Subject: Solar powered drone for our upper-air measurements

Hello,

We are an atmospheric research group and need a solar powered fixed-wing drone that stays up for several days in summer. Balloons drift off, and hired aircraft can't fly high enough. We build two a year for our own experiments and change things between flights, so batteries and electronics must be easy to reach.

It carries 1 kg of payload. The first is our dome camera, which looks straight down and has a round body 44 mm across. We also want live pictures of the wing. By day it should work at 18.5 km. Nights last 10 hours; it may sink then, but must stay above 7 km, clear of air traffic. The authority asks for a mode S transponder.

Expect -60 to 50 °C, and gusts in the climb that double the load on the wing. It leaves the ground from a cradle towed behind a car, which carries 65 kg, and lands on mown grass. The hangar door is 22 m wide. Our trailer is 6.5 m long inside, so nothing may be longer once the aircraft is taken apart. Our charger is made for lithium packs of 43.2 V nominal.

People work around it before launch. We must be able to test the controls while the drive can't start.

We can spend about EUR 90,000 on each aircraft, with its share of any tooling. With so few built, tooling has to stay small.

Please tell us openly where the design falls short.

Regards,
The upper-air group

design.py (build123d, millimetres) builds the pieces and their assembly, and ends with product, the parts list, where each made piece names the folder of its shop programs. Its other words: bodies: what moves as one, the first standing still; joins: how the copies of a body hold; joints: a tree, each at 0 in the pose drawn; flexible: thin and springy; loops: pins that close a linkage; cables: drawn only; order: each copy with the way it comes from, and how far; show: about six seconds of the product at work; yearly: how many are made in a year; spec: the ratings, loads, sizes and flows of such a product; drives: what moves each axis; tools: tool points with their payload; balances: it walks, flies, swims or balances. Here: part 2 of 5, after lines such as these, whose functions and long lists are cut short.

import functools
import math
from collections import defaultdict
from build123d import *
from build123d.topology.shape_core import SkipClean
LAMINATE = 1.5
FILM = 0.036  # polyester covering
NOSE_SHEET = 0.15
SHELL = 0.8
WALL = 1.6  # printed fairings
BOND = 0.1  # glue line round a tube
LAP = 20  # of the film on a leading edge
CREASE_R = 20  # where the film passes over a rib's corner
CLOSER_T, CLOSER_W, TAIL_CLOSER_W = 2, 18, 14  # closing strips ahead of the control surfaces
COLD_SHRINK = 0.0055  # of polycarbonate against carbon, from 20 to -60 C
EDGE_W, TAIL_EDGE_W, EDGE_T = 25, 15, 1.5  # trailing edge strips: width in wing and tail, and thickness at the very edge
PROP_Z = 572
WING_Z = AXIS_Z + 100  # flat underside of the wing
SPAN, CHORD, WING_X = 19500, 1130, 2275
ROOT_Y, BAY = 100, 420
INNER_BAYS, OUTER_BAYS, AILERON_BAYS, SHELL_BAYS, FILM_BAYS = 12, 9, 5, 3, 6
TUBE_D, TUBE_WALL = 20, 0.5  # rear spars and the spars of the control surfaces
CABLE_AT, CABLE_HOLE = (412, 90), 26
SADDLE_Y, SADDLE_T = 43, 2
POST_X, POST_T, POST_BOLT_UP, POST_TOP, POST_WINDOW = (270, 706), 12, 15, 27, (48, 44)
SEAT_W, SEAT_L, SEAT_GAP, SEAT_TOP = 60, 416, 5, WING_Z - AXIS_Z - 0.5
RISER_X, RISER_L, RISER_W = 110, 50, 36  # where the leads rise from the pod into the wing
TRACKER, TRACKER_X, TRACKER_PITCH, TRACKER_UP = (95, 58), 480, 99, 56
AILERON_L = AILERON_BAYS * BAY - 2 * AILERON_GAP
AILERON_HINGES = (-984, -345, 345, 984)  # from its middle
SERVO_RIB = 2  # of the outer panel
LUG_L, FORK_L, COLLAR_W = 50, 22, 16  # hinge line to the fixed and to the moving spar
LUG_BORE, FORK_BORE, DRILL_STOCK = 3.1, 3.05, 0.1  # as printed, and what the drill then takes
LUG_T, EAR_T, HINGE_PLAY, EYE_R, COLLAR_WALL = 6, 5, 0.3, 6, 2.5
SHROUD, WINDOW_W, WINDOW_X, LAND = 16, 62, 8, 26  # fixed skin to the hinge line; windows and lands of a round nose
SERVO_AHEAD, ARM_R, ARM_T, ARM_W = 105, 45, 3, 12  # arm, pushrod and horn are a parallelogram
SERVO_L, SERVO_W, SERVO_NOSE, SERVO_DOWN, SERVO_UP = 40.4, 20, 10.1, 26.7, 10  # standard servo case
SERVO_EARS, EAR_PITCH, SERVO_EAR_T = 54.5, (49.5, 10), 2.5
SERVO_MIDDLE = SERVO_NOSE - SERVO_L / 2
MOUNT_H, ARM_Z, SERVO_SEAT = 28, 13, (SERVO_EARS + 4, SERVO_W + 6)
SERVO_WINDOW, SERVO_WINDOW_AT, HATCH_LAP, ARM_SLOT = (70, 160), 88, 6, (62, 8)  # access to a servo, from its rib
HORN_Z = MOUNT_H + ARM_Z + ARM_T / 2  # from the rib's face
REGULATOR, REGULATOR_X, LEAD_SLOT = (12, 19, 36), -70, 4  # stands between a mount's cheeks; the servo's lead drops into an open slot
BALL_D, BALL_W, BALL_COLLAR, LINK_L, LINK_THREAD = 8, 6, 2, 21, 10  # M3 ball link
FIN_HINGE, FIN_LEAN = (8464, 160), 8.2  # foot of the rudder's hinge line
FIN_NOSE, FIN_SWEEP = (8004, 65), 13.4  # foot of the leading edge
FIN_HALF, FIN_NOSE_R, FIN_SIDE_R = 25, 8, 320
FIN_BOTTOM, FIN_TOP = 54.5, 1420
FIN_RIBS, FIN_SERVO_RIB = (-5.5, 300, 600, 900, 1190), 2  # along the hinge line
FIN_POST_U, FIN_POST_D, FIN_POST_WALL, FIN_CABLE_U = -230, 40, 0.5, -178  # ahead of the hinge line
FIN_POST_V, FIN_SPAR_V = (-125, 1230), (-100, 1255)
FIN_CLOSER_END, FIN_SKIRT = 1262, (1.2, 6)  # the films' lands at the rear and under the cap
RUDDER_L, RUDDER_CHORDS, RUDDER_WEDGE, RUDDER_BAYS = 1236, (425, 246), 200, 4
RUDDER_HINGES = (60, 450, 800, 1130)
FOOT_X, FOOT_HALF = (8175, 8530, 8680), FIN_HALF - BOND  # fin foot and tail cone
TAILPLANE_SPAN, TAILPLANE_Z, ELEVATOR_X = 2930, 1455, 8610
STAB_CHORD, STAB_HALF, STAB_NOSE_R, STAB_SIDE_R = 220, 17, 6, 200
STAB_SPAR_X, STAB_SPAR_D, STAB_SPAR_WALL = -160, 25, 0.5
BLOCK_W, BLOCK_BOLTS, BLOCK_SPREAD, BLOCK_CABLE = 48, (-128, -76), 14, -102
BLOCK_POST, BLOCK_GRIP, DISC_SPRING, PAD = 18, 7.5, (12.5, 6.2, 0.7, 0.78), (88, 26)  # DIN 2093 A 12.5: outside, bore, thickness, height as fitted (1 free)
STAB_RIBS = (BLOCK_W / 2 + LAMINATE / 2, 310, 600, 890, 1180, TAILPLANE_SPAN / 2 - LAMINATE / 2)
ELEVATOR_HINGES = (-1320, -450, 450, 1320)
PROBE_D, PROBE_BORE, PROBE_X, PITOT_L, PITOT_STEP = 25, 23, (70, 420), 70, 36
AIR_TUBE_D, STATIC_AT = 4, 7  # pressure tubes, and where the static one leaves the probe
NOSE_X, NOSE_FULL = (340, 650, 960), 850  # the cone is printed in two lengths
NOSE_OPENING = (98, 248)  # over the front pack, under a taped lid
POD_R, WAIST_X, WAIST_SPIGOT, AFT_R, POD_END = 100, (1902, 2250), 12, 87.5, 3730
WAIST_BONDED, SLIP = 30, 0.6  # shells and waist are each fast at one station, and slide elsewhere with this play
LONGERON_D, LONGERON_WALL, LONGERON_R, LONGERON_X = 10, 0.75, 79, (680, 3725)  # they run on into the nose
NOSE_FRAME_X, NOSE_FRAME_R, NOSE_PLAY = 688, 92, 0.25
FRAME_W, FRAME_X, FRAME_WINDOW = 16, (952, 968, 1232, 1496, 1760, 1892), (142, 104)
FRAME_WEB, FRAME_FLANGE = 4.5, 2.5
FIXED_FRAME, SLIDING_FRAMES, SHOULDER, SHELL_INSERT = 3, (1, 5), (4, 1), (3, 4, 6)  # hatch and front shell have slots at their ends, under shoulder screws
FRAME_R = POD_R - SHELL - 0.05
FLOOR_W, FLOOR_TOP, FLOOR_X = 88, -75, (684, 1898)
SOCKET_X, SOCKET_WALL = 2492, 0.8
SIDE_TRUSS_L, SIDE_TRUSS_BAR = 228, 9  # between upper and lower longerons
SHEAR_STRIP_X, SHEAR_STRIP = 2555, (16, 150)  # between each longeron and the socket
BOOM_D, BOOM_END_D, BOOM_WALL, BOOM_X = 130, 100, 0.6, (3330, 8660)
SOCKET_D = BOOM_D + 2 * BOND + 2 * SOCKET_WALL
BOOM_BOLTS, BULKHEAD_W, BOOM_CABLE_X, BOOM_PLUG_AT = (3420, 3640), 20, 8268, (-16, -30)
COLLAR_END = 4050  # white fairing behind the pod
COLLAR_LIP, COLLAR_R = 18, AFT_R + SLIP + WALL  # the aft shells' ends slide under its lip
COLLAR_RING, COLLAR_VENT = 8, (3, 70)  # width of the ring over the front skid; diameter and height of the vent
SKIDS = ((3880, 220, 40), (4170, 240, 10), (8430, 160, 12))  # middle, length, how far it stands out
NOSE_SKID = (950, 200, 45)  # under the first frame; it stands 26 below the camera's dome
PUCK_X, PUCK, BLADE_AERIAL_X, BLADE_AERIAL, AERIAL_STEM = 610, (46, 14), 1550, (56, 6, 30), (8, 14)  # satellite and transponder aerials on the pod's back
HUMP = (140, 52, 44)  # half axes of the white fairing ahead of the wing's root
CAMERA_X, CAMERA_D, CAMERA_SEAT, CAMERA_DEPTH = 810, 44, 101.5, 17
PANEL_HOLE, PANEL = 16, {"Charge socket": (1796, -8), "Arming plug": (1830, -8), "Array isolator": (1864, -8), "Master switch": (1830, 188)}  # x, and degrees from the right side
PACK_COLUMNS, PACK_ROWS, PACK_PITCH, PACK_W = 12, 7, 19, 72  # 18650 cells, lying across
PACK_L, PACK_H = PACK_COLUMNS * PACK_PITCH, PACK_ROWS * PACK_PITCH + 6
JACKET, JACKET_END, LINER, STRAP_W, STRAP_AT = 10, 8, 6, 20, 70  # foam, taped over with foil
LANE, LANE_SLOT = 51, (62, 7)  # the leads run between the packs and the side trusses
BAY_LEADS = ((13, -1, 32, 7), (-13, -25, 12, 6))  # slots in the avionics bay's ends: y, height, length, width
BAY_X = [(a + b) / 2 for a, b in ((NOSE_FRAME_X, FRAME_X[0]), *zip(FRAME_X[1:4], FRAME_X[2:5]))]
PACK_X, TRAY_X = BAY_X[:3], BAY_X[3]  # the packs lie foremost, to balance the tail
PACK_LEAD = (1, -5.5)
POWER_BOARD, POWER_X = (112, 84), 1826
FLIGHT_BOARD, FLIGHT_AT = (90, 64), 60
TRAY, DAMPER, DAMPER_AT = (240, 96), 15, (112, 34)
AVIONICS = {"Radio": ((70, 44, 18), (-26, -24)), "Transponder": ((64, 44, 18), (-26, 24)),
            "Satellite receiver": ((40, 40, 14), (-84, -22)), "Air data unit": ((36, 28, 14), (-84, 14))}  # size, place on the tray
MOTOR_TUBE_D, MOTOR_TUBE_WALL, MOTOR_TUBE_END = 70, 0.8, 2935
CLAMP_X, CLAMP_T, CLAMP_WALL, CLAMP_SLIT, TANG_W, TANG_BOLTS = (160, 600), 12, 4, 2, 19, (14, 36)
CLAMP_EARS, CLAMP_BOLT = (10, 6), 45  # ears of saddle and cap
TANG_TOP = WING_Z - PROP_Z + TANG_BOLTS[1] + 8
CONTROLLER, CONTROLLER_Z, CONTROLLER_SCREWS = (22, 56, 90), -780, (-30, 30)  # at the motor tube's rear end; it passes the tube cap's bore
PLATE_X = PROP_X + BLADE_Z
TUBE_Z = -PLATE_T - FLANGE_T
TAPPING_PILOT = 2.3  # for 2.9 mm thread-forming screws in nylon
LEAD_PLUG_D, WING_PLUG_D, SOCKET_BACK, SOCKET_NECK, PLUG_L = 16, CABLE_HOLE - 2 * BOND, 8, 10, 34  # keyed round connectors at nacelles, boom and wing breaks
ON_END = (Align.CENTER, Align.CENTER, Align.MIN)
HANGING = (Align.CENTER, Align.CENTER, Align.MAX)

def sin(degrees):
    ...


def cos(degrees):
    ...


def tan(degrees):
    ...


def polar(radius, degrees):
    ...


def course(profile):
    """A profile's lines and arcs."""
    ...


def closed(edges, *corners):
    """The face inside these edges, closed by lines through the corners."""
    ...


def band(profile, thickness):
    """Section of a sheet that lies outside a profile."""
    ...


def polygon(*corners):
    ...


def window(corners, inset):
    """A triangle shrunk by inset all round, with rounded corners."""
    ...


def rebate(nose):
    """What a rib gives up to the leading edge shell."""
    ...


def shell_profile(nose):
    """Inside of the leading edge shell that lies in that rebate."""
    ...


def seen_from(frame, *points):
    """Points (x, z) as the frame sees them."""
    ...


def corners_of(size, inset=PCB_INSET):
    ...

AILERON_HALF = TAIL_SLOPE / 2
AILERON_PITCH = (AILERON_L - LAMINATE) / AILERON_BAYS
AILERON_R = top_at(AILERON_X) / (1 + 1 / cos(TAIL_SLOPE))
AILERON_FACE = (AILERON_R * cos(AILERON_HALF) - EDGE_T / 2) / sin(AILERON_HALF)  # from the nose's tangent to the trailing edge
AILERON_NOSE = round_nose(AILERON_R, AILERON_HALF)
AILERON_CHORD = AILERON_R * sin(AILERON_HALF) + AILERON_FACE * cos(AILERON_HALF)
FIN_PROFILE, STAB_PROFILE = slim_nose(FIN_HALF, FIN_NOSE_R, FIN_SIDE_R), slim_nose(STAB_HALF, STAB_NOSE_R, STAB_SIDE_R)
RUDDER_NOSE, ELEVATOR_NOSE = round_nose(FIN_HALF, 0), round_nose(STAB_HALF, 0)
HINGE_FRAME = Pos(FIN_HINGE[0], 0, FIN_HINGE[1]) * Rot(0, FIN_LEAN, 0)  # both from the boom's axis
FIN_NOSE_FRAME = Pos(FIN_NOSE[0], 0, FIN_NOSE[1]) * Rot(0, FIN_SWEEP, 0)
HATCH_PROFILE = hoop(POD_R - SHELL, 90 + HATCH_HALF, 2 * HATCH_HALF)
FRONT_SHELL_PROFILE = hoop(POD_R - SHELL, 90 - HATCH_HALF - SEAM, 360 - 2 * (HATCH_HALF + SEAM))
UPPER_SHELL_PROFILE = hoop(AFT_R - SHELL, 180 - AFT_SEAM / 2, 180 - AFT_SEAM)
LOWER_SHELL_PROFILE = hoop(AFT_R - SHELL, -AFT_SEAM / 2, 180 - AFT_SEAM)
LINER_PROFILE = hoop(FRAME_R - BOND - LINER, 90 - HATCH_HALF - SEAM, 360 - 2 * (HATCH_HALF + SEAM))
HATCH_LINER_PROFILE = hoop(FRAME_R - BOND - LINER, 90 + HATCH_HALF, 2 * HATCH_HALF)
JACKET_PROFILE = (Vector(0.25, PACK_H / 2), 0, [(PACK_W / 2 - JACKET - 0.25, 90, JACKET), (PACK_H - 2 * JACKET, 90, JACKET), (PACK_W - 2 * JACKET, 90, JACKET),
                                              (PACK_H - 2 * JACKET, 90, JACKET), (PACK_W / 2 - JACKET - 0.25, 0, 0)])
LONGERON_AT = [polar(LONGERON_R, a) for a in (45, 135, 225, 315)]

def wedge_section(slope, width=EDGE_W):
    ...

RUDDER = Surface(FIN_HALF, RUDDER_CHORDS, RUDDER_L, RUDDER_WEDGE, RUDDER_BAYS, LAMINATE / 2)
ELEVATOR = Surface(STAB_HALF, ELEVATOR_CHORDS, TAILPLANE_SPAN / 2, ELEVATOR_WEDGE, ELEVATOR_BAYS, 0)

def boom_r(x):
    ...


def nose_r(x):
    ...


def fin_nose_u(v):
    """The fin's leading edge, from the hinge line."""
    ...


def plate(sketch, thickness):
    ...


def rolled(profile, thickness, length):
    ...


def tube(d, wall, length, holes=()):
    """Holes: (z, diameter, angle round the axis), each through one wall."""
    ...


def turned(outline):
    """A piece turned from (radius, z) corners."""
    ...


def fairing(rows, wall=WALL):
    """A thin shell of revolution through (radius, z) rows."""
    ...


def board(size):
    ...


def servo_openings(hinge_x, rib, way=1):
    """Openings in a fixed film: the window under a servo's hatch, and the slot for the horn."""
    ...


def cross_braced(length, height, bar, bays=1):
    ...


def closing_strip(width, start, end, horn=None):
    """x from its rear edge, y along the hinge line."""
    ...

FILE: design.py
def make_wing_camera():
    with BuildPart() as camera:
        Cylinder(20, 22, align=ON_END)
        fillet(camera.edges().sort_by(Axis.Z)[-1], 8)
        with Locations((0, 0, 9)):
            with PolarLocations(18, 4):
                Cylinder(4.5, 8, rotation=(0, 90, 0))
    return camera.part


def make_tracker_board():
    return board(TRACKER)


# ---- Hinges and linkages: the hinge line is z, x points aft ----

def make_hinge_lug():
    collar = TUBE_D / 2 + BOND + COLLAR_WALL
    with BuildPart() as lug:
        with BuildSketch():
            Circle(EYE_R)
            add(polygon((0, -EYE_R + 1), (0, EYE_R - 1), (-LUG_L, collar - 2), (-LUG_L, 2 - collar)))
        extrude(amount=LUG_T / 2, both=True)
        with Locations((-LUG_L, 0)):
            Cylinder(collar, COLLAR_W)
            Hole(TUBE_D / 2 + BOND)
        Hole(LUG_BORE / 2)
    return lug.part


def make_hinge_fork():
    width = LUG_T + 2 * (HINGE_PLAY + EAR_T)
    with BuildPart() as fork:
        with BuildSketch():
            Circle(EYE_R)
            add(polygon((0, -EYE_R + 1), (0, EYE_R - 1), (FORK_L, TUBE_D / 2), (FORK_L, -TUBE_D / 2)))
            with Locations((FORK_L, 0)):
                Circle(TUBE_D / 2 + BOND + COLLAR_WALL)
                Circle(TUBE_D / 2 + BOND, mode=Mode.SUBTRACT)
        extrude(amount=width / 2, both=True)
        Box(2 * EYE_R + 3, TUBE_D, LUG_T + 2 * HINGE_PLAY, mode=Mode.SUBTRACT)
        Hole(FORK_BORE / 2)
    return fork.part


def make_horn():
    with BuildSketch() as horn:
        with Locations((0, -ARM_R / 2)):
            SlotCenterToCenter(ARM_R, ARM_W, rotation=90)
        Rectangle(FORK_L, ARM_W, align=(Align.MIN, Align.CENTER))
        with Locations((FORK_L, 0)):
            Circle(TUBE_D / 2 + BOND + 3.5)
            Circle(TUBE_D / 2 + BOND, mode=Mode.SUBTRACT)
        with Locations((0, -ARM_R)):
            Circle(1.5, mode=Mode.SUBTRACT)  # M3
    return plate(horn.sketch, ARM_T)


def ear_holes():
    return [(SERVO_MIDDLE + i * EAR_PITCH[0] / 2, j * EAR_PITCH[1] / 2) for i in (-1, 1) for j in (-1, 1)]


def make_servo_mount():
    """x from the hinge line, z from the rib's face; two cheeks lead the pushrod's force into a collar on the rear spar."""
    middle, collar, cheeks = SERVO_MIDDLE - SERVO_AHEAD, TUBE_D / 2 + BOND + COLLAR_WALL, MOUNT_H - 6
    with BuildPart() as mount:
        with BuildSketch():
            with Locations((middle, 0)):
                RectangleRounded(*SERVO_SEAT, 3)
        extrude(amount=MOUNT_H - LAMINATE)
        with BuildSketch():
            with Locations((-LUG_L, 0)):
                Rectangle(-LUG_L - middle, 2 * collar - 1, align=(Align.MAX, Align.CENTER))
                Rectangle(-LUG_L - middle, 2 * (collar - COLLAR_WALL) - 1, align=(Align.MAX, Align.CENTER), mode=Mode.SUBTRACT)
                Circle(collar)
                Circle(TUBE_D / 2 + BOND, mode=Mode.SUBTRACT)
        extrude(amount=cheeks)
        with Locations((middle, 0, MOUNT_H)):
            Box(SERVO_L + 2.4, SERVO_W + 2.4, MOUNT_H, align=HANGING, mode=Mode.SUBTRACT)
            Box(SERVO_L - 12, SERVO_W + 8, cheeks, align=HANGING, mode=Mode.SUBTRACT)
        with Locations((SERVO_NOSE - SERVO_AHEAD, 0, MOUNT_H + 1 - SERVO_DOWN)):
            Box(24, LEAD_SLOT, MOUNT_H, align=ON_END, mode=Mode.SUBTRACT)
        with Locations(*[(x - SERVO_AHEAD, y, MOUNT_H) for x, y in ear_holes()]):
            Hole(TAPPING_PILOT / 2, 10)
    return mount.part


def make_servo_hatch():
    """x from the servo's axis, y from its rib."""
    with BuildSketch() as hatch:
        with Locations((0, SERVO_WINDOW_AT)):
            RectangleRounded(*(size + 2 * HATCH_LAP for size in SERVO_WINDOW), 8)
        with Locations((0, LAMINATE / 2 + HORN_Z)):
            SlotOverall(*ARM_SLOT, mode=Mode.SUBTRACT)
    return plate(hatch.sketch, NOSE_SHEET)


def make_servo_plate():
    """Keeps the warm case off the nylon."""
    with BuildSketch() as frame:
        with Locations((SERVO_MIDDLE, 0)):
            RectangleRounded(*SERVO_SEAT, 3)
            Rectangle(SERVO_L + 0.6, SERVO_W + 0.6, mode=Mode.SUBTRACT)
            Rectangle(SERVO_SEAT[0], LEAD_SLOT, align=(Align.MIN, Align.CENTER), mode=Mode.SUBTRACT)
        with Locations(*ear_holes()):
            Circle(1.6, mode=Mode.SUBTRACT)
    return plate(frame.sketch, LAMINATE)


def make_servo_case():
    with BuildPart() as case:
        with Locations((SERVO_MIDDLE, 0, -SERVO_DOWN)):
            Box(SERVO_L, SERVO_W, SERVO_DOWN + SERVO_UP, align=ON_END)
        fillet(case.edges().filter_by(Axis.Z), 1.5)
        with Locations((SERVO_MIDDLE, 0, 0)):
            Box(SERVO_EARS, SERVO_W - 2, SERVO_EAR_T, align=ON_END)
        with Locations(*ear_holes()):
            Cylinder(1.6, 3 * SERVO_EAR_T, mode=Mode.SUBTRACT)
        with Locations((0, 0, SERVO_UP)):
            Cylinder(6.5, 1.6, align=ON_END)
            Cylinder(3.05, 8, mode=Mode.SUBTRACT)
    return case.part


def make_servo_arm():
    with BuildPart() as arm:
        with BuildSketch(Plane.XY.offset(ARM_Z)):
            with Locations((0, -ARM_R / 2)):
                SlotCenterToCenter(ARM_R, ARM_W, rotation=90)
            with Locations((0, -ARM_R)):
                Circle(1.5, mode=Mode.SUBTRACT)
        extrude(amount=ARM_T)
        with Locations((0, 0, SERVO_UP - 3.9)):
            Cylinder(3, ARM_Z + ARM_T - SERVO_UP + 5.4, align=ON_END)  # splined output and the head of its screw
    return arm.part


def make_servo_regulator():
    with BuildPart() as regulator:
        Box(*REGULATOR, align=ON_END)
        fillet(regulator.edges().filter_by(Axis.Z), 1)
    return regulator.part


def make_link_socket():
    with BuildPart() as socket:
        Cylinder(6, 4.5)
        with Locations((LINK_L, 0)):
            Cylinder(3.2, LINK_L - 5, rotation=(0, 90, 0), align=HANGING)
            Cylinder(1.5, LINK_THREAD, rotation=(0, 90, 0), align=HANGING, mode=Mode.SUBTRACT)
        Sphere(BALL_D / 2 + 0.04, mode=Mode.SUBTRACT)
    return socket.part


def make_link_ball():
    with BuildPart() as ball:
        Sphere(BALL_D / 2)
        Box(BALL_D, BALL_D, BALL_W, mode=Mode.INTERSECT)
        Cylinder(2.5, BALL_W / 2 + BALL_COLLAR, align=HANGING)
        Hole(1.55)
    return ball.part


def make_pushrod():
    return tube(5, 0.95, SERVO_AHEAD - 2 * LINK_L)


def nose_shell(nose, length, windows):
    """Round nose of a control surface, with windows at (place, width) for the hinges and the horn."""
    with BuildPart() as shell:
        add(rolled(shell_profile(nose), NOSE_SHEET, length))
        for z, width in windows:
            with Locations((WINDOW_X, 0, z)):
                Box(2 * LUG_L, 2 * LUG_L, width, align=(Align.MAX, Align.CENTER, Align.CENTER), mode=Mode.SUBTRACT)
    return shell.part


def control_rib(outline, nose, windows):
    with BuildSketch() as rib:
        add(outline)
        add([rebate(nose), *windows], mode=Mode.SUBTRACT)
        with Locations((FORK_L, 0)):
            Circle(TUBE_D / 2 + BOND, mode=Mode.SUBTRACT)
    return plate(rib.sketch, LAMINATE)


# ---- Ailerons ----

AILERON_HORN = (AILERON_BAYS / 2 - SERVO_RIB) * BAY + LAMINATE / 2 + HORN_Z  # inboard of its middle


def make_aileron_rib():
    hollow = window(((2 * FORK_L, 2 - AILERON_R * 0.8), (2 * FORK_L, AILERON_R * 0.8 - 2), (AILERON_CHORD - EDGE_W, 0)), 2)
    return control_rib(closed(course(AILERON_NOSE), (AILERON_CHORD, EDGE_T / 2), (AILERON_CHORD, -EDGE_T / 2)), AILERON_NOSE, [hollow])


def make_aileron_spar():
    return tube(TUBE_D, TUBE_WALL, AILERON_L)


def make_aileron_nose():
    return nose_shell(AILERON_NOSE, AILERON_L, [*((z, WINDOW_W) for z in AILERON_HINGES), (AILERON_HORN, 8)])


def make_aileron_film():
    start = WINDOW_X + 2 - AILERON_R * sin(AILERON_HALF)
    return plate(polygon((start, -AILERON_L / 2), (AILERON_FACE, -AILERON_L / 2), (AILERON_FACE, AILERON_L / 2), (start, AILERON_L / 2)), FILM)


def make_aileron_edge():
    return plate(polygon(*wedge_section(AILERON_HALF)), AILERON_PITCH - LAMINATE)


# ---- Rudder and elevator ----

def surface_rib(surface, nose, k):
    chord = surface.chords[0] - (surface.ribs[k] + LAMINATE / 2) * tan(surface.sweep)
    knee, end = chord - surface.wedge / cos(surface.sweep), chord - EDGE_W / cos(surface.sweep)
    half = surface.half
    outline = closed(course(nose), (knee, half), (chord, EDGE_T / 2), (chord, -EDGE_T / 2), (knee, -half))
    outline = outline.fillet_2d(CREASE_R + 2, [v for v in outline.vertices() if abs(v.X - knee) < 1e-3])
    front, inner = 2 * FORK_L - 4, half - 5
    windows = [window(((max(knee, front), -inner), (max(knee, front), inner), (end, 0)), 1.5)] if end - max(knee, front) > 60 else []
    if knee - front > 30:
        hollow = polygon((front, -inner), (knee - 5, -inner), (knee - 5, inner), (front, inner))
        windows.append(hollow.fillet_2d(6, hollow.vertices()))
    return control_rib(outline, nose, windows)


def surface_plan(surface, front):
    """Outline of a surface from front to past its trailing edge, as the edge's frame sees it."""
    return polygon(*seen_from(surface.edge, (front, 0), (surface.chords[0] + 1, 0), (surface.chords[0] + 1, surface.length), (front, surface.length)))


def surface_film(surface, side):
    with BuildPart() as film:
        add(rolled(surface.profile(side), FILM, 3 * surface.length))
        with BuildSketch(Plane.XZ):
            add(surface_plan(surface, WINDOW_X + 2))
        extrude(amount=2 * surface.half, both=True, mode=Mode.INTERSECT)
    return film.part


def surface_edge(surface):
    """The trailing edge between two ribs."""
    with BuildPart() as edge:
        add(plate(polygon(*surface.edge_section), 2 * surface.pitch))
        Box(4 * surface.pitch, 2 * surface.half, surface.pitch - LAMINATE, rotation=(0, surface.sweep, 0), mode=Mode.INTERSECT)
    return edge.part


def make_rudder_rib(k):
    return surface_rib(RUDDER, RUDDER_NOSE, k)


def make_rudder_spar():
    return tube(TUBE_D, TUBE_WALL, RUDDER_L)


def make_rudder_nose():
    horn = FIN_RIBS[FIN_SERVO_RIB] + LAMINATE / 2 + HORN_Z
    return nose_shell(RUDDER_NOSE, RUDDER_L, [*((v - RUDDER_L / 2, WINDOW_W) for v in RUDDER_HINGES), (horn - RUDDER_L / 2, 8)])


def make_rudder_right_film():
    return surface_film(RUDDER, 1)


def make_rudder_left_film():
    return surface_film(RUDDER, -1)


def make_rudder_edge():
    return surface_edge(RUDDER)


ELEVATOR_HORN = LAMINATE / 2 + HORN_Z - STAB_RIBS[1]


def make_elevator_rib(k):
    return surface_rib(ELEVATOR, ELEVATOR_NOSE, k)


def make_elevator_spar():
    return tube(TUBE_D, TUBE_WALL, TAILPLANE_SPAN)


def make_elevator_nose():
    return nose_shell(ELEVATOR_NOSE, TAILPLANE_SPAN, [*((z, WINDOW_W) for z in ELEVATOR_HINGES), (ELEVATOR_HORN, 8)])


def make_elevator_right_film():
    return surface_film(ELEVATOR, 1)


def make_elevator_left_film():
    return surface_film(ELEVATOR, -1)


def make_elevator_edge():
    return surface_edge(ELEVATOR)


# ---- Fin and stabiliser ----

def fixed_rib(nose, nose_x, half, holes, slots):
    """Holes: (x, diameter); slots: (from, to, height)."""
    start, heading, moves = nose
    nose = start + Vector(nose_x, 0), heading, moves
    with BuildSketch() as rib:
        add(closed(course(nose), (-SHROUD, half), (-SHROUD, -half)))
        add(rebate(nose), mode=Mode.SUBTRACT)
        Circle(half + 4, mode=Mode.SUBTRACT)
        with Locations((-SHROUD, half), (-SHROUD, -half)):
            Rectangle(2 * TAIL_CLOSER_W, 2 * CLOSER_T, mode=Mode.SUBTRACT)
        for x, d in (*holes, (-LUG_L, TUBE_D + 2 * BOND)):
            with Locations((x, 0)):
                Circle(d / 2, mode=Mode.SUBTRACT)
        for front, rear, height in slots:
            with Locations(((front + rear) / 2, 0)):
                SlotOverall(rear - front, height, mode=Mode.SUBTRACT)
    return plate(rib.sketch, LAMINATE)


def make_fin_rib(k):
    nose = fin_nose_u(FIN_RIBS[k]) + 0.7
    return fixed_rib(FIN_PROFILE, nose, FIN_HALF, [(FIN_POST_U, FIN_POST_D + 2 * BOND), (FIN_CABLE_U, 30)], [(nose + 25, FIN_POST_U - 27, 20), (-135, -72, 16)])


def make_fin_post():
    return tube(FIN_POST_D, FIN_POST_WALL, FIN_POST_V[1] - FIN_POST_V[0])


def make_fin_rear_spar():
    return tube(TUBE_D, TUBE_WALL, FIN_SPAR_V[1] - FIN_SPAR_V[0])


def make_fin_closing_strip():
    return closing_strip(TAIL_CLOSER_W, FIN_RIBS[0] - LAMINATE / 2 + BOND, FIN_CLOSER_END, FIN_RIBS[FIN_SERVO_RIB] + LAMINATE / 2 + HORN_Z)


def make_fin_leading_edge():
    with BuildPart() as edge:
        add(rolled(shell_profile(FIN_PROFILE), NOSE_SHEET, 3 * FIN_TOP))
        with BuildSketch(Plane.XZ):
            add(polygon(*seen_from(FIN_NOSE_FRAME, (0, FIN_BOTTOM), (2 * ELEVATOR_X, FIN_BOTTOM), (2 * ELEVATOR_X, FIN_TOP), (0, FIN_TOP))))
        extrude(amount=2 * FIN_HALF, both=True, mode=Mode.INTERSECT)
    return edge.part


def fin_side():
    """x aft from the hinge line, y along it."""
    front = [FIN_NOSE[0] + (z - FIN_NOSE[1]) * tan(FIN_SWEEP) + (FIN_PROFILE[0].X - LAP + 2) / cos(FIN_SWEEP) for z in (FIN_BOTTOM, FIN_TOP)]
    rear = [FIN_HINGE[0] + (z - FIN_HINGE[1]) * tan(FIN_LEAN) - SHROUD / cos(FIN_LEAN) for z in (FIN_BOTTOM, FIN_TOP)]
    return polygon(*seen_from(HINGE_FRAME, (front[0], FIN_BOTTOM), (rear[0], FIN_BOTTOM), (rear[1], FIN_TOP), (front[1], FIN_TOP)))


def make_fin_right_film():
    return plate(fin_side(), FILM)


def make_fin_left_film():
    with BuildSketch() as film:
        add(fin_side())
        add(servo_openings(0, FIN_RIBS[FIN_SERVO_RIB]), mode=Mode.SUBTRACT)
    return plate(film.sketch, FILM)


def fin_sockets():
    return (FIN_POST_U, FIN_POST_D, FIN_POST_V), (-LUG_L, TUBE_D, FIN_SPAR_V)


def tail_fairing(front, rear):
    """Sleeve on the boom's end with a hollow keel under fin and rudder, from front to rear; x from the fin foot's front."""
    hinge, top = Pos(-FOOT_X[0], 0, 0) * HINGE_FRAME, FIN_RIBS[0] - LAMINATE / 2
    length, boom_end = FOOT_X[2] - FOOT_X[0], BOOM_X[1] - FOOT_X[0]
    with BuildPart() as fairing_:
        for inset, mode in ((0, Mode.ADD), (WALL, Mode.SUBTRACT)):
            with BuildSketch():
                with Locations((inset, 0)):
                    RectangleRounded(length - 2 * inset, 2 * (FOOT_HALF - inset), 20 - inset, align=(Align.MIN, Align.CENTER))
            keel = extrude(amount=4 * FIN_HINGE[1], mode=Mode.PRIVATE)
            add(keel.split(Plane(hinge).offset(top - inset), Keep.BOTTOM), mode=mode)
            if not inset:
                with BuildSketch():
                    add(polygon((0, 0), (0, boom_r(FOOT_X[0]) + BOND + WALL), (boom_end + 2, BOOM_END_D / 2 + BOND + WALL), (length, BOOM_END_D / 2 - 16), (length, 0)))
                revolve(axis=Axis.X)
        for u, d, (foot, _) in fin_sockets():
            with Locations(hinge * Pos(u, 0, top)):
                Cylinder(d / 2 + 3, top - foot + 2, align=HANGING)
                Box(3, 2 * FOOT_HALF - WALL, FIN_HINGE[1], align=HANGING)  # bulkhead down to the boom
            with Locations(hinge * Pos(u, 0, foot)):
                Cylinder(d / 2 + BOND, FIN_TOP, align=ON_END, mode=Mode.SUBTRACT)
        with Locations(hinge * Pos(FIN_CABLE_U, 0, top)):
            Cylinder(15, 10, mode=Mode.SUBTRACT)
        with BuildSketch():
            add(polygon((0, 0), (0, boom_r(FOOT_X[0]) + BOND), (boom_end + 1, BOOM_END_D / 2 + BOND), (length - 1.5, BOOM_END_D / 2 - 17), (length - 1.5, 0)))
        revolve(axis=Axis.X, mode=Mode.SUBTRACT)
        with Locations((front - FOOT_X[0], 0, 0)):
            Box(rear - front, 500, 500, align=(Align.MIN, Align.CENTER, Align.CENTER), mode=Mode.INTERSECT)
    return fairing_.part


def make_fin_foot():
    return tail_fairing(FOOT_X[0], FOOT_X[1])


def make_tail_cone():
    return tail_fairing(FOOT_X[1], FOOT_X[2])


def tailplane_bolts():
    return [(x, s * BLOCK_SPREAD) for x in BLOCK_BOLTS for s in (-1, 1)]


def tailplane_pad(play=0):
    with BuildSketch() as pad:
        with Locations((BLOCK_CABLE, 0)):
            SlotOverall(PAD[0] + play, PAD[1] + play)
        with Locations(*[(x, 0) for x in BLOCK_BOLTS]):
            SlotCenterToCenter(2 * BLOCK_SPREAD, BLOCK_POST + play, rotation=90)
    return pad.sketch


def make_fin_cap():
    """x from the elevator's hinge line, z from the fin's top."""
    hinge, seat = Pos(-ELEVATOR_X, 0, -FIN_TOP) * HINGE_FRAME, TAILPLANE_Z - STAB_HALF - FIN_TOP
    nose = FIN_NOSE[0] + (FIN_TOP - FIN_NOSE[1]) * tan(FIN_SWEEP) - ELEVATOR_X
    skirt = nose + FIN_PROFILE[0].X / cos(FIN_SWEEP) + 2, (hinge * Pos(-SHROUD - TAIL_CLOSER_W - 2, 0, FIN_CLOSER_END)).position.X
    with BuildPart() as cap:
        for u, d, (_, end) in fin_sockets():
            with Locations(hinge * Pos(u, 0, FIN_RIBS[-1] + LAMINATE / 2)):
                Cylinder(d / 2 + 2.5, 100, align=ON_END)
        with Locations((BLOCK_BOLTS[0] - 45, 0, -14)):
            Box(BLOCK_BOLTS[1] - BLOCK_BOLTS[0] + 100, 14, 20, align=(Align.MIN, Align.CENTER, Align.MIN))
        with Locations((BLOCK_BOLTS[0] + 8, 0, 0.5)):
            Box(66, 26, 18, align=(Align.MAX, Align.CENTER, Align.MAX))  # takes the tailplane's rolling moment to the post
        split(bisect_by=Plane.XY.offset(0.5), keep=Keep.BOTTOM)
        with BuildSketch(Plane.XY.offset(0.1)):
            add(closed(course((FIN_PROFILE[0] + Vector(nose, 0), *FIN_PROFILE[1:])), (10, FIN_HALF), (10, -FIN_HALF)))
        extrude(amount=1.5)
        with Locations(*[(skirt[0], s * (FIN_HALF - BOND - FIN_SKIRT[0] / 2), 1) for s in (-1, 1)]):
            Box(skirt[1] - skirt[0], FIN_SKIRT[0], FIN_SKIRT[1] + 1, align=(Align.MIN, Align.CENTER, Align.MAX))
        with BuildSketch(Plane.XY.offset(1)):
            add(tailplane_pad())
        extrude(amount=seat - 1)
        for u, d, (_, end) in fin_sockets():
            with Locations(hinge * Pos(u, 0, end)):
                Cylinder(d / 2 + BOND, 100, align=HANGING, mode=Mode.SUBTRACT)
        with Locations(*[(*at, seat) for at in tailplane_bolts()]):
            Hole(3, 12)  # for heat-set inserts M5
        with Locations((BLOCK_CABLE, 0, 0)):
            Box(24, 9, 80, mode=Mode.SUBTRACT)
    return cap.part


def make_stabiliser_rib():
    return fixed_rib(STAB_PROFILE, -STAB_CHORD, STAB_HALF, [(STAB_SPAR_X, STAB_SPAR_D + 2 * BOND), (-190, 14)], [(-138, -66, 16)])


def make_stabiliser_spar():
    return tube(STAB_SPAR_D, STAB_SPAR_WALL, TAILPLANE_SPAN)


def make_stabiliser_rear_spar():
    return tube(TUBE_D, TUBE_WALL, TAILPLANE_SPAN)


def make_stabiliser_closing_strip():
    return closing_strip(TAIL_CLOSER_W, -TAILPLANE_SPAN / 2, TAILPLANE_SPAN / 2)


def make_stabiliser_leading_edge():
    return rolled(shell_profile(STAB_PROFILE), NOSE_SHEET, TAILPLANE_SPAN)


def stabiliser_side():
    front, half = STAB_PROFILE[0].X - LAP + 2 - STAB_CHORD, TAILPLANE_SPAN / 2
    return polygon((front, -half), (-SHROUD, -half), (-SHROUD, half), (front, half))


def make_stabiliser_upper_film():
    with BuildSketch() as film:
        add(stabiliser_side())
        add(servo_openings(0, -STAB_RIBS[1]), mode=Mode.SUBTRACT)
        with Locations(*tailplane_bolts()):
            Circle(DISC_SPRING[0] / 2 + 0.75, mode=Mode.SUBTRACT)
    return plate(film.sketch, FILM)


def make_stabiliser_lower_film():
    with BuildSketch() as film:
        add(stabiliser_side())
        add(tailplane_pad(2), mode=Mode.SUBTRACT)
    return plate(film.sketch, FILM)


def make_tailplane_block():
    """y points down, to the fin."""
    with BuildPart() as block:
        with BuildSketch():
            for x, d in ((STAB_SPAR_X, STAB_SPAR_D), (-LUG_L, TUBE_D)):
                with Locations((x, 0)):
                    Circle(d / 2 + 2.5)
            with Locations((STAB_SPAR_X, 0)):
                Rectangle(-LUG_L - STAB_SPAR_X, TUBE_D + 2, align=(Align.MIN, Align.CENTER))
        extrude(amount=BLOCK_W / 2, both=True)
        with Locations((BLOCK_CABLE, 0, 0)):
            Box(2 * 38, 2 * TUBE_D, BLOCK_W - 8, mode=Mode.SUBTRACT)
            Box(26, 14, 2 * BLOCK_W, mode=Mode.SUBTRACT)  # for the servo's lead
        with Locations(*[(x, 0, 0) for x in BLOCK_BOLTS]):
            Box(3, TUBE_D + 2, 2 * BLOCK_SPREAD)
        with Locations(*[Pos(x, -STAB_HALF, z) * Rot(90, 0, 0) for x, z in tailplane_bolts()]):
            Cylinder(BLOCK_POST / 2, 2 * STAB_HALF, align=HANGING)
            CounterBoreHole(2.75, DISC_SPRING[0] / 2 + 0.35, 2 * STAB_HALF - BLOCK_GRIP)  # a short grip, whose shrinking the disc spring takes up
        for x, d in ((STAB_SPAR_X, STAB_SPAR_D), (-LUG_L, TUBE_D)):
            with Locations((x, 0)):
                Hole(d / 2 + BOND)
    return block.part


# ---- Pod and boom: z runs aft, y points up ----

def radial(z, angle, radius=0):
    return Plane((*tuple(polar(radius, angle))[:2], z), x_dir=(0, 0, 1), z_dir=polar(1, angle)).location


def pitot_outline():
    plug = PROBE_BORE / 2 - BOND
    return [(2, 0), (2.9, 0), (4, 3), (4, 20), (PROBE_D / 2, PITOT_L - 18), (PROBE_D / 2, PITOT_L), (plug, PITOT_L), (plug, PITOT_L + 19), (plug - 1, PITOT_L + 20),
            (4, PITOT_L + 20), (4, PITOT_STEP), (2, PITOT_STEP)]


def make_pitot_head():
    return turned(pitot_outline())


def make_probe():
    return tube(PROBE_D, (PROBE_D - PROBE_BORE) / 2, PROBE_X[1] - PROBE_X[0], [(40, 1.5, a) for a in (0, 180)])  # static ports


def nose_body(inset):
    full, depth = nose_r(NOSE_FULL) - inset, NOSE_FULL - NOSE_X[0] - 3 * inset
    with BuildPart() as body:
        with BuildSketch(Plane.XZ):
            with Locations((0, NOSE_FULL - NOSE_X[0])):
                Ellipse(full, depth)
                Rectangle(2 * full, 2 * depth, align=(Align.CENTER, Align.MIN))
            split(bisect_by=Plane.YZ)
        revolve(axis=Axis.Z)
    return body.part


PUCK_SEAT = nose_r(PUCK_X + PUCK[0] / 2) + 0.5


def make_nose_cone():
    length, socket = NOSE_X[1] - NOSE_X[0], PROBE_X[1] - NOSE_X[0]
    with BuildPart() as cone:
        add(nose_body(WALL), mode=Mode.ADD)
        Cylinder(PROBE_D / 2 + 2, socket + 2, align=ON_END, mode=Mode.SUBTRACT)
        room = cone.part
        add(nose_body(0), mode=Mode.REPLACE)
        add(room, mode=Mode.SUBTRACT)
        split(bisect_by=Plane.XY.offset(length), keep=Keep.BOTTOM)
        Cylinder(PROBE_D / 2 + BOND, socket, align=ON_END, mode=Mode.SUBTRACT)
        with Locations((0, 0), (STATIC_AT, 0)):
            Cylinder(AIR_TUBE_D / 2 + BOND, socket + 5, align=ON_END, mode=Mode.SUBTRACT)  # the socket's floor shuts the static chamber; both tubes are sealed in it
        with Locations(radial(PUCK_X - NOSE_X[0], 90, PUCK_SEAT)):
            Cylinder(PUCK[0] / 2, 10, align=HANGING)
            Cylinder(AERIAL_STEM[0] / 2 + BOND, 30, mode=Mode.SUBTRACT)
    return cone.part


def make_nose_barrel():
    front, rear = NOSE_X[1] - NOSE_X[0], NOSE_X[2] - NOSE_X[0]
    lip = nose_r(NOSE_X[1] - 10) - WALL - 0.25
    with BuildPart() as barrel:
        add(nose_body(0))
        add(nose_body(WALL), mode=Mode.SUBTRACT)
        split(bisect_by=Plane.XY.offset(front), keep=Keep.TOP)
        split(bisect_by=Plane.XY.offset(rear), keep=Keep.BOTTOM)
        add(turned([(lip, front - 10), (nose_r(NOSE_X[1]) - WALL - 0.25, front), (nose_r(NOSE_X[1]) - 0.5, front), (nose_r(NOSE_X[1]) - 0.5, front + 3),
                    (lip - WALL, front + 3), (lip - WALL, front - 10)]))  # spigot in the cone
        with Locations(radial(CAMERA_X - NOSE_X[0], 270, CAMERA_SEAT)):
            Cylinder(CAMERA_D / 2 + 2, 10, align=HANGING)
            Cylinder(CAMERA_D / 2 + BOND, 30, mode=Mode.SUBTRACT)
        with Locations(*[radial(FRAME_X[0] - NOSE_X[0], a, POD_R) for a in (45, 135, 225, 315)]):
            Cylinder(1.65, 10, mode=Mode.SUBTRACT)
        with BuildSketch(Plane.XZ):
            with Locations((0, PACK_X[0] - NOSE_X[0])):
                RectangleRounded(*NOSE_OPENING, 6)
        extrude(amount=-2 * POD_R, mode=Mode.SUBTRACT)  # the front pack lifts out here
    return barrel.part


def make_nose_lid():
    """It lies on the barrel, in the barrel's coordinates."""
    with BuildPart() as lid:
        add(nose_body(-BOND - WALL))
        add(nose_body(-BOND), mode=Mode.SUBTRACT)
        with Locations((0, 0, PACK_X[0] - NOSE_X[0])):
            Box(NOSE_OPENING[0] + 2 * HATCH_LAP, 2 * POD_R, NOSE_OPENING[1] + 2 * HATCH_LAP, align=(Align.CENTER, Align.MIN, Align.CENTER), mode=Mode.INTERSECT)
    return lid.part


def make_nose_camera():
    with BuildPart() as camera:
        Cylinder(CAMERA_D / 2, CAMERA_DEPTH, align=HANGING)
        Cylinder(CAMERA_D / 2 + 3, 2, align=ON_END)
        fillet(Cylinder(CAMERA_D / 2 - 2, CAMERA_D / 2 - 3, align=ON_END).edges().sort_by(Axis.Z)[-1], CAMERA_D / 2 - 6)
    return camera.part


def make_satellite_aerial():
    with BuildPart() as aerial:
        Cylinder(PUCK[0] / 2, PUCK[1], align=ON_END)
        fillet(aerial.edges().sort_by(Axis.Z)[-1], PUCK[1] - 4)
        Cylinder(AERIAL_STEM[0] / 2, AERIAL_STEM[1], align=HANGING)
    return aerial.part


def make_transponder_aerial():
    length, width, height = BLADE_AERIAL
    with BuildPart() as aerial:
        for z, size in ((0, 1), (height, 0.4)):
            with BuildSketch(Plane.XY.offset(z)):
                with Locations((z / 1.5, 0)):
                    Ellipse(size * length / 2, width / 2)
        loft()
        with BuildSketch():
            Ellipse(length / 2 + 3, width)
        extrude(amount=2)
        Cylinder(AERIAL_STEM[0] / 2, AERIAL_STEM[1], align=HANGING)
    return aerial.part


def make_longeron():
    return tube(LONGERON_D, LONGERON_WALL, LONGERON_X[1] - LONGERON_X[0])


def make_nose_frame():
    with BuildSketch() as frame:
        Circle(NOSE_FRAME_R)
        RectangleRounded(72, 110, 25, mode=Mode.SUBTRACT)
        with Locations(*LONGERON_AT):
            Circle(LONGERON_D / 2 + BOND, mode=Mode.SUBTRACT)
        with Locations(*[(s * 60, 0) for s in (-1, 1)]):
            SlotOverall(76, 30, rotation=90, mode=Mode.SUBTRACT)
        with Locations((0, FLOOR_TOP - LAMINATE / 2)):
            Rectangle(FLOOR_W + 2 * BOND, LAMINATE + 2 * BOND, mode=Mode.SUBTRACT)
        with Locations((0, CAMERA_DEPTH + 1 - CAMERA_SEAT)):
            Rectangle(NOSE_FRAME_R, 20, align=(Align.CENTER, Align.MAX), mode=Mode.SUBTRACT)  # the camera passes when the nose goes on
    return plate(frame.sketch, LAMINATE)


def make_pod_frame():
    with BuildPart() as frame:
        Cylinder(FRAME_R, FRAME_W)
        Cylinder(FRAME_R - FRAME_FLANGE, FRAME_W, mode=Mode.SUBTRACT)
        Cylinder(FRAME_R - 1, FRAME_WEB)
        for out, mode in ((FRAME_FLANGE, Mode.ADD), (0, Mode.SUBTRACT)):
            with BuildSketch():
                RectangleRounded(FRAME_WINDOW[0] + 2 * out, FRAME_WINDOW[1] + 2 * out, 40 + out)
            extrude(amount=FRAME_W / 2, both=True, mode=mode)
        with Locations((0, FLOOR_TOP - LAMINATE, 0)):
            Box(FLOOR_W, FRAME_FLANGE, FRAME_W - 4, align=(Align.CENTER, Align.MAX, Align.CENTER))  # sill and slot for the floor
            Box(FLOOR_W + 0.4, LAMINATE + 0.3, FRAME_W, align=(Align.CENTER, Align.MIN, Align.CENTER), mode=Mode.SUBTRACT)
        with Locations(*LONGERON_AT):
            Cylinder(LONGERON_D / 2 + FRAME_FLANGE, FRAME_W - 4)
        with Locations(*[radial(0, a, FRAME_R - 0.5) for a in (45, 135, 225, 315)]):
            Cylinder(4.5, FRAME_R - LONGERON_R - 4, align=HANGING)
        with Locations(*[radial(0, a, POD_R) for a in (45, 135, 225, 315)]):
            Hole(SHELL_INSERT[1] / 2, 10)  # for heat-set inserts M3
        with Locations(*LONGERON_AT):
            Hole(LONGERON_D / 2 + BOND)
    return frame.part


def make_side_truss():
    return cross_braced(SIDE_TRUSS_L, 2 * (LONGERON_AT[0].Y - LONGERON_D / 2 - BOND), SIDE_TRUSS_BAR)


def make_shear_strip():
    """x runs out from the pod's axis."""
    with BuildPart() as strip:
        with BuildSketch():
            Rectangle(LONGERON_R - 2, SHEAR_STRIP[0], align=(Align.MIN, Align.CENTER))
            Circle(SOCKET_D / 2 + BOND, mode=Mode.SUBTRACT)
            with Locations((LONGERON_R, 0)):
                Circle(LONGERON_D / 2 + BOND, mode=Mode.SUBTRACT)
        extrude(amount=SHEAR_STRIP[1])
    return strip.part

def make_aft_frame():
    with BuildSketch() as frame:
        Circle(AFT_R - SHELL - SLIP)
        Circle(SOCKET_D / 2 + BOND, mode=Mode.SUBTRACT)
        with Locations(*LONGERON_AT):
            Circle(LONGERON_D / 2 + BOND, mode=Mode.SUBTRACT)
        with Locations(*[polar(SOCKET_D / 4 + AFT_R / 2, a + b) for a in (0, 90, 180, 270) for b in (-24, -8, 8, 24)]):
            Circle(5.5, mode=Mode.SUBTRACT)
    return plate(frame.sketch, LAMINATE)


def waist_rows():
    return [(POD_R + (AFT_R - POD_R) * (1 - cos(180 * k / 6)) / 2, (WAIST_X[1] - WAIST_X[0]) * k / 6) for k in range(7)]


def hump_solid(inset):
    """z from the waist's front; it stands clear of the wing."""
    end, (length, *across) = WING_X - WAIST_X[0] - 3, (half - inset for half in HUMP)
    with BuildPart() as hump:
        for turn in (0, 20, 40, 60, 80):
            with BuildSketch(Plane.XY.offset(end - length * sin(turn))):
                with Locations((0, AFT_R - 10)):
                    Ellipse(*(half * cos(turn) for half in across))
        loft()
        with BuildSketch(Plane.XZ):
            add(closed([Edge.make_spline([Vector(r + BOND + inset, z) for r, z in waist_rows()])], (AFT_R + BOND + inset, end + 1), (0, end + 1), (0, 0)))
        revolve(axis=Axis.Z, mode=Mode.SUBTRACT)
    return hump.part


def make_root_hump():
    with BuildPart() as hump:
        add(hump_solid(0))
        add(hump_solid(2 * WALL), mode=Mode.SUBTRACT)
        with BuildSketch(Plane.XZ):
            with Locations((0, WING_X - WAIST_X[0])):
                SlotOverall(1.5 * HUMP[0], SEAT_W - 10, rotation=90)  # what is left of its floor is the bonding flange
        extrude(amount=-AFT_R - 8, mode=Mode.SUBTRACT)
    return hump.part


def make_waist():
    length, spigot, flange = WAIST_X[1] - WAIST_X[0], AFT_R - SHELL - BOND, 2 * WALL
    rows = waist_rows()
    with BuildPart() as waist:
        add(fairing(rows))
        add(turned([(AFT_R - 1, length - 14), (AFT_R - 0.5, length), (spigot, length), (spigot, length + WAIST_SPIGOT - 0.5), (spigot - 0.5, length + WAIST_SPIGOT),
                    (spigot - 2.5, length + WAIST_SPIGOT), (spigot - 2.5, length - flange)]))  # spigot for the aft shells
        for z, r in ((0, POD_R), (length - flange, AFT_R)):
            with BuildSketch(Plane.XY.offset(z)):
                Circle(r - 0.5)
                Circle(LONGERON_R + 2, mode=Mode.SUBTRACT)
                with Locations(*LONGERON_AT):
                    Circle(LONGERON_D / 2 + 3)
            extrude(amount=flange)
        with BuildPart(mode=Mode.PRIVATE) as webs:
            for turn in (45, 135, 225, 315):
                with Locations(Rot(0, 0, turn) * Pos(LONGERON_R, 0, 0)):
                    Cylinder(LONGERON_D / 2 + BOND + WALL, length, align=ON_END)
                    Box(POD_R - LONGERON_R, WALL, length, align=(Align.MIN, Align.CENTER, Align.MIN))
            add(turned([(0, 0), *((r - WALL / 2, z) for r, z in rows), (0, length)]), mode=Mode.INTERSECT)
        add(webs.part)  # sleeves tie the longerons to the shell
        with Locations(*LONGERON_AT):
            Cylinder(LONGERON_D / 2 + BOND, 3 * length, mode=Mode.SUBTRACT)
            Cylinder((LONGERON_D + SLIP) / 2, length - WAIST_BONDED, align=ON_END, mode=Mode.SUBTRACT)
    return waist.part


FRONT_ROOM = (1.2, 2.1)  # ahead of hatch and front shell, and behind them, where the waist grows too; for a hot day
FRONT_MIDDLE, FRONT_L = (NOSE_X[2] + FRONT_ROOM[0] + WAIST_X[0] - FRONT_ROOM[1]) / 2, WAIST_X[0] - NOSE_X[2] - sum(FRONT_ROOM)
AFT_L = POD_END - WAIST_X[1] - 4  # short of the collar, for a hot day
AFT_MIDDLE = WAIST_X[1] + 2 * BOND + AFT_L / 2


def pod_shell(profile, length, openings):
    start, heading, [(_, sweep, radius)] = profile
    strips = math.ceil(sweep / 4)
    section = band((start, heading, [(0, sweep / strips, radius)] * strips), SHELL)
    with SkipClean():
        return Solid.extrude(section.moved(Pos(0, 0, -length / 2)), (0, 0, length)).cut(*openings.solids())


def shell_screws(frames, angles, radius=POD_R):
    return [radial(FRAME_X[k] - FRONT_MIDDLE, a, radius) for a in angles for k in frames]


def shell_slots(angles):
    """Slots at a shell's ends, as long either way as it shrinks."""
    with BuildPart() as slots:
        for k in SLIDING_FRAMES:
            with BuildSketch(*map(Plane, shell_screws([k], angles))):
                SlotCenterToCenter(2 * COLD_SHRINK * abs(FRAME_X[k] - FRAME_X[FIXED_FRAME]), SHOULDER[0] + SLIP)
            extrude(amount=5, both=True)
    return slots.part


def make_hatch():
    with BuildPart() as hatch:
        add(rolled(HATCH_PROFILE, SHELL, FRONT_L))
        add(shell_slots((45, 135)), mode=Mode.SUBTRACT)
        with Locations(*shell_screws([FIXED_FRAME], (45, 135))):
            Cylinder(1.7, 10, mode=Mode.SUBTRACT)
        with Locations(radial(BLADE_AERIAL_X - FRONT_MIDDLE, 90, POD_R)):
            Cylinder(AERIAL_STEM[0] / 2 + 0.15, 10, mode=Mode.SUBTRACT)
    return hatch.part


def make_front_shell():
    with BuildPart() as shell:
        add(rolled(FRONT_SHELL_PROFILE, SHELL, FRONT_L))
        add(shell_slots((225, 315)), mode=Mode.SUBTRACT)
        with Locations(*[radial(x - FRONT_MIDDLE, angle, POD_R) for x, angle in PANEL.values()]):
            Cylinder(PANEL_HOLE / 2 + 0.15, 10, mode=Mode.SUBTRACT)
    return shell.part


def drift(x):
    """How far the aft shells move forward at x in the cold; their openings are so much longer."""
    return COLD_SHRINK * (x - WAIST_X[1])


def boom_bolt_slots(angle, width):
    with BuildPart() as slots:
        for x in BOOM_BOLTS:
            with BuildSketch(Plane(radial(x + drift(x) / 2 - AFT_MIDDLE, angle, AFT_R))):
                SlotCenterToCenter(drift(x), width)
            extrude(amount=5, both=True)
    return slots.part


def make_upper_aft_shell():
    with BuildPart() as openings:
        add(boom_bolt_slots(90, 14))
        most = round(drift(WING_X + POST_X[1]))
        with Locations(*[(0, AFT_R, WING_X + x + most / 2 - AFT_MIDDLE) for x in POST_X]):
            Box(2 * SADDLE_Y + 3, AFT_R, POST_T + 3 + most)
        with Locations((0, AFT_R, WING_X + RISER_X - AFT_MIDDLE)):
            Box(RISER_W, AFT_R, RISER_L)
    return pod_shell(UPPER_SHELL_PROFILE, AFT_L, openings)


def make_lower_aft_shell():
    with BuildPart() as shell:
        add(rolled(LOWER_SHELL_PROFILE, SHELL, AFT_L))
        add(boom_bolt_slots(270, 19), mode=Mode.SUBTRACT)
    return shell.part


def make_boom_socket():
    return tube(SOCKET_D, SOCKET_WALL, POD_END - SOCKET_X, [(x - SOCKET_X, 6.3, a) for x in BOOM_BOLTS for a in (90, 270)])


def make_boom():
    wall = [(boom_r(x), x - BOOM_X[0]) for x in (BOOM_X[0], POD_END, BOOM_X[1])]
    with BuildPart() as boom:
        add(turned([*wall, *((r - BOOM_WALL, z) for r, z in reversed(wall))]))
        with Locations(*[radial(x - BOOM_X[0], 90) for x in BOOM_BOLTS]):
            Cylinder(3.15, 2 * BOOM_D, mode=Mode.SUBTRACT)
        with Locations(radial(BOOM_CABLE_X - BOOM_X[0], 90)):
            Cylinder(12, BOOM_D, align=ON_END, mode=Mode.SUBTRACT)
    return boom.part


def make_boom_bulkhead():
    """Keeps the boom round under a cross bolt."""
    r = BOOM_D / 2 - BOOM_WALL - BOND
    with BuildPart() as bulkhead:
        Cylinder(r, BULKHEAD_W)
        chamfer(bulkhead.edges().filter_by(GeomType.CIRCLE), 0.5)
        Cylinder(r - 2, BULKHEAD_W, mode=Mode.SUBTRACT)
        with Locations(Rot(90, 0, 0)):
            Cylinder(6.5, 2 * r - 2)
            Hole(3.3)
        with Locations(BOOM_PLUG_AT):
            Cylinder(LEAD_PLUG_D / 2 + 3.5, 6)  # an eye for the tail leads' socket
            Hole(LEAD_PLUG_D / 2 + BOND)
    return bulkhead.part


def collar_r(x):
    end = boom_r(COLLAR_END) + BOND + WALL
    return COLLAR_R + (end - COLLAR_R) * (x - POD_END) / (COLLAR_END - POD_END)


def make_boom_collar():
    length, end, lip = COLLAR_END - POD_END, boom_r(COLLAR_END) + BOND, AFT_R + SLIP
    ring = [SKIDS[0][0] + s * COLLAR_RING / 2 for s in (-1, 1)]
    with BuildPart() as collar:
        add(turned([(BOOM_D / 2 + BOND, 0), (lip, 0), (lip, 2 - COLLAR_LIP), (lip + 0.6, -COLLAR_LIP), (COLLAR_R, -COLLAR_LIP), (COLLAR_R, 0), (end + WALL, length), (end, length),
                    (boom_r(COLLAR_END - 12) + BOND, length - 12), (collar_r(COLLAR_END - 12) - WALL, length - 14), (COLLAR_R - WALL - 0.2, 1.5), (BOOM_D / 2 + BOND, 1.5)]))
        add(turned([*((boom_r(x) + BOND, x - POD_END) for x in ring), *((collar_r(x) - WALL / 2, x - POD_END) for x in ring[::-1])]))  # bonded on the boom, it takes the skid's load there
        with Locations((0, COLLAR_VENT[1], 0)):
            Cylinder(COLLAR_VENT[0] / 2, ring[1] - POD_END, align=ON_END, mode=Mode.SUBTRACT)  # both rooms breathe into the pod
    return collar.part


def skid(x, length, proud, radius_at):
    """A wear strip under the belly, which runs out to 2 at its ends; z from its middle."""
    sunk = 12
    with BuildPart() as strip:
        with BuildSketch(Plane.YZ):
            with Locations((sunk - radius_at(x), 0)):
                Ellipse(proud + sunk, length / 2 / math.sqrt(1 - ((sunk + 2) / (sunk + proud)) ** 2))
        extrude(amount=11, both=True)
        add(turned([(0, -length), (radius_at(x - length / 2) * 1.5 - radius_at(x + length / 2) / 2 + BOND, -length),
                    (radius_at(x + length / 2) * 1.5 - radius_at(x - length / 2) / 2 + BOND, length), (0, length)]), mode=Mode.SUBTRACT)
        Box(BOOM_D, 3 * BOOM_D, length, mode=Mode.INTERSECT)
    return strip.part


def make_nose_skid():
    return skid(*NOSE_SKID, nose_r)


def make_front_skid():
    return skid(*SKIDS[0], collar_r)


def make_rear_skid():
    return skid(*SKIDS[1], boom_r)


def make_tail_skid():
    return skid(*SKIDS[2], lambda x: boom_r(x) + BOND + WALL)  # under the fin foot's sleeve


# ---- Battery and electronics ----

def make_battery_floor():
    with BuildSketch() as floor:
        with Locations((FLOOR_X[0] - POWER_X, 0)):
            Rectangle(FLOOR_X[1] - FLOOR_X[0], FLOOR_W, align=(Align.MIN, Align.CENTER))
        with Locations(*corners_of(POWER_BOARD)):
            Circle(1.7, mode=Mode.SUBTRACT)
        with Locations(*[(TRAY_X - POWER_X + x, y) for x, y in damper_places()]):
            Circle(2.25, mode=Mode.SUBTRACT)
        with Locations(*[(x - POWER_X, 0) for x in BAY_X[1:]]):  # it stays whole between the camera and the first pack
            RectangleRounded(2 * STRAP_AT - 40, FLOOR_W - 40, 10, mode=Mode.SUBTRACT)
    return plate(floor.sketch, LAMINATE)


def make_battery_pack():
    with BuildPart() as pack:
        with BuildSketch():
            RectangleRounded(PACK_W, PACK_H, JACKET + 0.2)
            RectangleRounded(65, PACK_ROWS * PACK_PITCH, JACKET / 2, mode=Mode.SUBTRACT)
        extrude(amount=PACK_L / 2, both=True)  # cell holders with the bus strips, heater foil and protection board
        with BuildSketch(Plane.YZ):
            with GridLocations(PACK_PITCH, PACK_PITCH, PACK_ROWS, PACK_COLUMNS):
                Circle(9.15)
        extrude(amount=32.6, both=True)
    return pack.part


def make_battery_jacket():
    return rolled(JACKET_PROFILE, JACKET, PACK_L + 2 * JACKET_END)


def make_jacket_end():
    with BuildSketch() as end:
        RectangleRounded(PACK_W - 0.1, PACK_H - 0.1, JACKET)
        with Locations(PACK_LEAD):
            Circle(9, mode=Mode.SUBTRACT)
    return plate(end.sketch, JACKET_END)


def make_battery_strap():
    with BuildSketch() as strap:
        for out, mode in ((1, Mode.ADD), (0, Mode.SUBTRACT)):
            x, y = PACK_W / 2 + JACKET + out, PACK_H / 2 + JACKET + out
            side = [(FLOOR_W / 2 + out, -y - LAMINATE), (FLOOR_W / 2 + out, out - y), (x, out + JACKET - y), (x, y)]
            loop = polygon(*side, *((-u, v) for u, v in reversed(side)))
            add(loop.fillet_2d(2 * JACKET + out, loop.vertices().group_by(Axis.Y)[-1]), mode=mode)
    return plate(strap.sketch, STRAP_W)


LINER_L = FRAME_X[4] - FRAME_X[3] - FRAME_W - 2 * BOND


def make_bay_liner():
    return rolled(LINER_PROFILE, LINER, LINER_L)


def make_hatch_liner():
    with BuildPart() as liner:
        add(rolled(HATCH_LINER_PROFILE, LINER, LINER_L))
        with Locations(radial(BLADE_AERIAL_X - TRAY_X, 90, POD_R)):
            Cylinder(AERIAL_STEM[0] / 2 + 1, 4 * LINER, mode=Mode.SUBTRACT)
    return liner.part


def make_bay_end():
    """Fills a frame's window; the plugs are pushed through its slots."""
    with BuildSketch() as end:
        RectangleRounded(FRAME_WINDOW[0] - 2 * BOND, FRAME_WINDOW[1] - 2 * BOND, 40 - BOND)
        with Locations((-LANE, 0), (LANE, 0)):
            SlotOverall(*LANE_SLOT, rotation=90, mode=Mode.SUBTRACT)
        for *at, length, width in BAY_LEADS:
            with Locations(tuple(at)):
                SlotOverall(length, width, mode=Mode.SUBTRACT)
    return plate(end.sketch, LINER)


def make_power_board():
    return board(POWER_BOARD)


def make_flight_board():
    return board(FLIGHT_BOARD)


def damper_places():
    return [(i * DAMPER_AT[0], j * DAMPER_AT[1]) for i in (-1, 1) for j in (-1, 1)]


def make_avionics_tray():
    with BuildSketch() as tray:
        RectangleRounded(*TRAY, 8)
        with Locations(*damper_places()):
            Circle(2.25, mode=Mode.SUBTRACT)
        with Locations((FLIGHT_AT, 0)):
            RectangleRounded(FLIGHT_BOARD[0] - 24, FLIGHT_BOARD[1] - 16, 8, mode=Mode.SUBTRACT)
            with Locations(*corners_of(FLIGHT_BOARD)):
                Circle(1.7, mode=Mode.SUBTRACT)
    return plate(tray.sketch, LAMINATE)


def make_avionics_unit(name):
    length, width, height = AVIONICS[name][0]
    with BuildPart() as unit:
        Box(length, width, height, align=ON_END)
        fillet(unit.edges().filter_by(Axis.Z), 3)
        with Locations((length / 2 - 8, 0, height)):
            Box(6, 14, 3, align=ON_END)  # keyed socket
    return unit.part


def make_damper():
    with BuildPart() as damper:
        Cylinder(DAMPER / 2, DAMPER)
        with Locations((0, 0, DAMPER / 2), Pos(0, 0, -DAMPER / 2) * Rot(180, 0, 0)):
            Hole(2, 5.5)
    return damper.part


def make_panel_unit(grip):
    """A round socket or switch, with its loop plug, key or cap standing out."""
    with BuildPart() as unit:
        Cylinder(PANEL_HOLE / 2, 24, align=HANGING)
        Cylinder(PANEL_HOLE / 2 + 3, 2, align=ON_END)
        Box(*grip, align=ON_END)
    return unit.part


# ---- Propeller drives: z runs forward from the motor plate ----

def clamp_half(ear, tang=0, bore=MOTOR_TUBE_D):
    """Half a ring with two ears, on the side of +y."""
    with BuildSketch() as outline:
        Circle(MOTOR_TUBE_D / 2 + CLAMP_WALL)
        Rectangle(2 * CLAMP_BOLT + 11, 2 * ear + CLAMP_SLIT)
        if tang:
            Rectangle(TANG_W, tang, align=(Align.CENTER, Align.MIN))
        fillet([v for v in outline.vertices() if v.Y < WING_Z - PROP_Z], 2)
        Circle(bore / 2, mode=Mode.SUBTRACT)
        split(bisect_by=Plane.XZ.offset(-CLAMP_SLIT / 2), keep=Keep.BOTTOM)
    return plate(outline.sketch, CLAMP_T)


def make_motor_clamp():
    """z along the motor tube, y up into the wing."""
    wing = WING_Z - PROP_Z
    with BuildPart() as clamp:
        add(clamp_half(CLAMP_EARS[0], TANG_TOP))
        with Locations(*[Pos(0, wing + y, 0) * Rot(0, 90, 0) for y in TANG_BOLTS], *[Pos(s * CLAMP_BOLT, 0, 0) * Rot(90, 0, 0) for s in (-1, 1)]):
            Cylinder(2, 2 * TANG_W, mode=Mode.SUBTRACT)  # M4
    return clamp.part


def make_clamp_cap():
    with BuildPart() as cap:
        add(clamp_half(CLAMP_EARS[1]))
        with Locations(*[Pos(s * CLAMP_BOLT, 0, 0) * Rot(90, 0, 0) for s in (-1, 1)]):
            Hole(2.25)
    return cap.part


def make_motor_tube():
    return tube(MOTOR_TUBE_D, MOTOR_TUBE_WALL, MOTOR_TUBE_END - PLATE_X + TUBE_Z,
                [(MOTOR_TUBE_END - WING_X - CABLE_AT[0], LEAD_PLUG_D + 2 * BOND, 90), *((MOTOR_TUBE_END - PLATE_X + CONTROLLER_Z + z, 3.4, 270) for z in CONTROLLER_SCREWS)])


def make_tube_cap():
    """Guards the tube's edge; the controller and its cooling air pass through it."""
    plug = MOTOR_TUBE_D / 2 - MOTOR_TUBE_WALL - BOND
    return turned([(plug - 1.5, -1.5), (MOTOR_TUBE_D / 2, -1.5), (MOTOR_TUBE_D / 2, 0), (plug, 0), (plug, 7), (plug - 1, 8), (plug - 1.5, 8)])
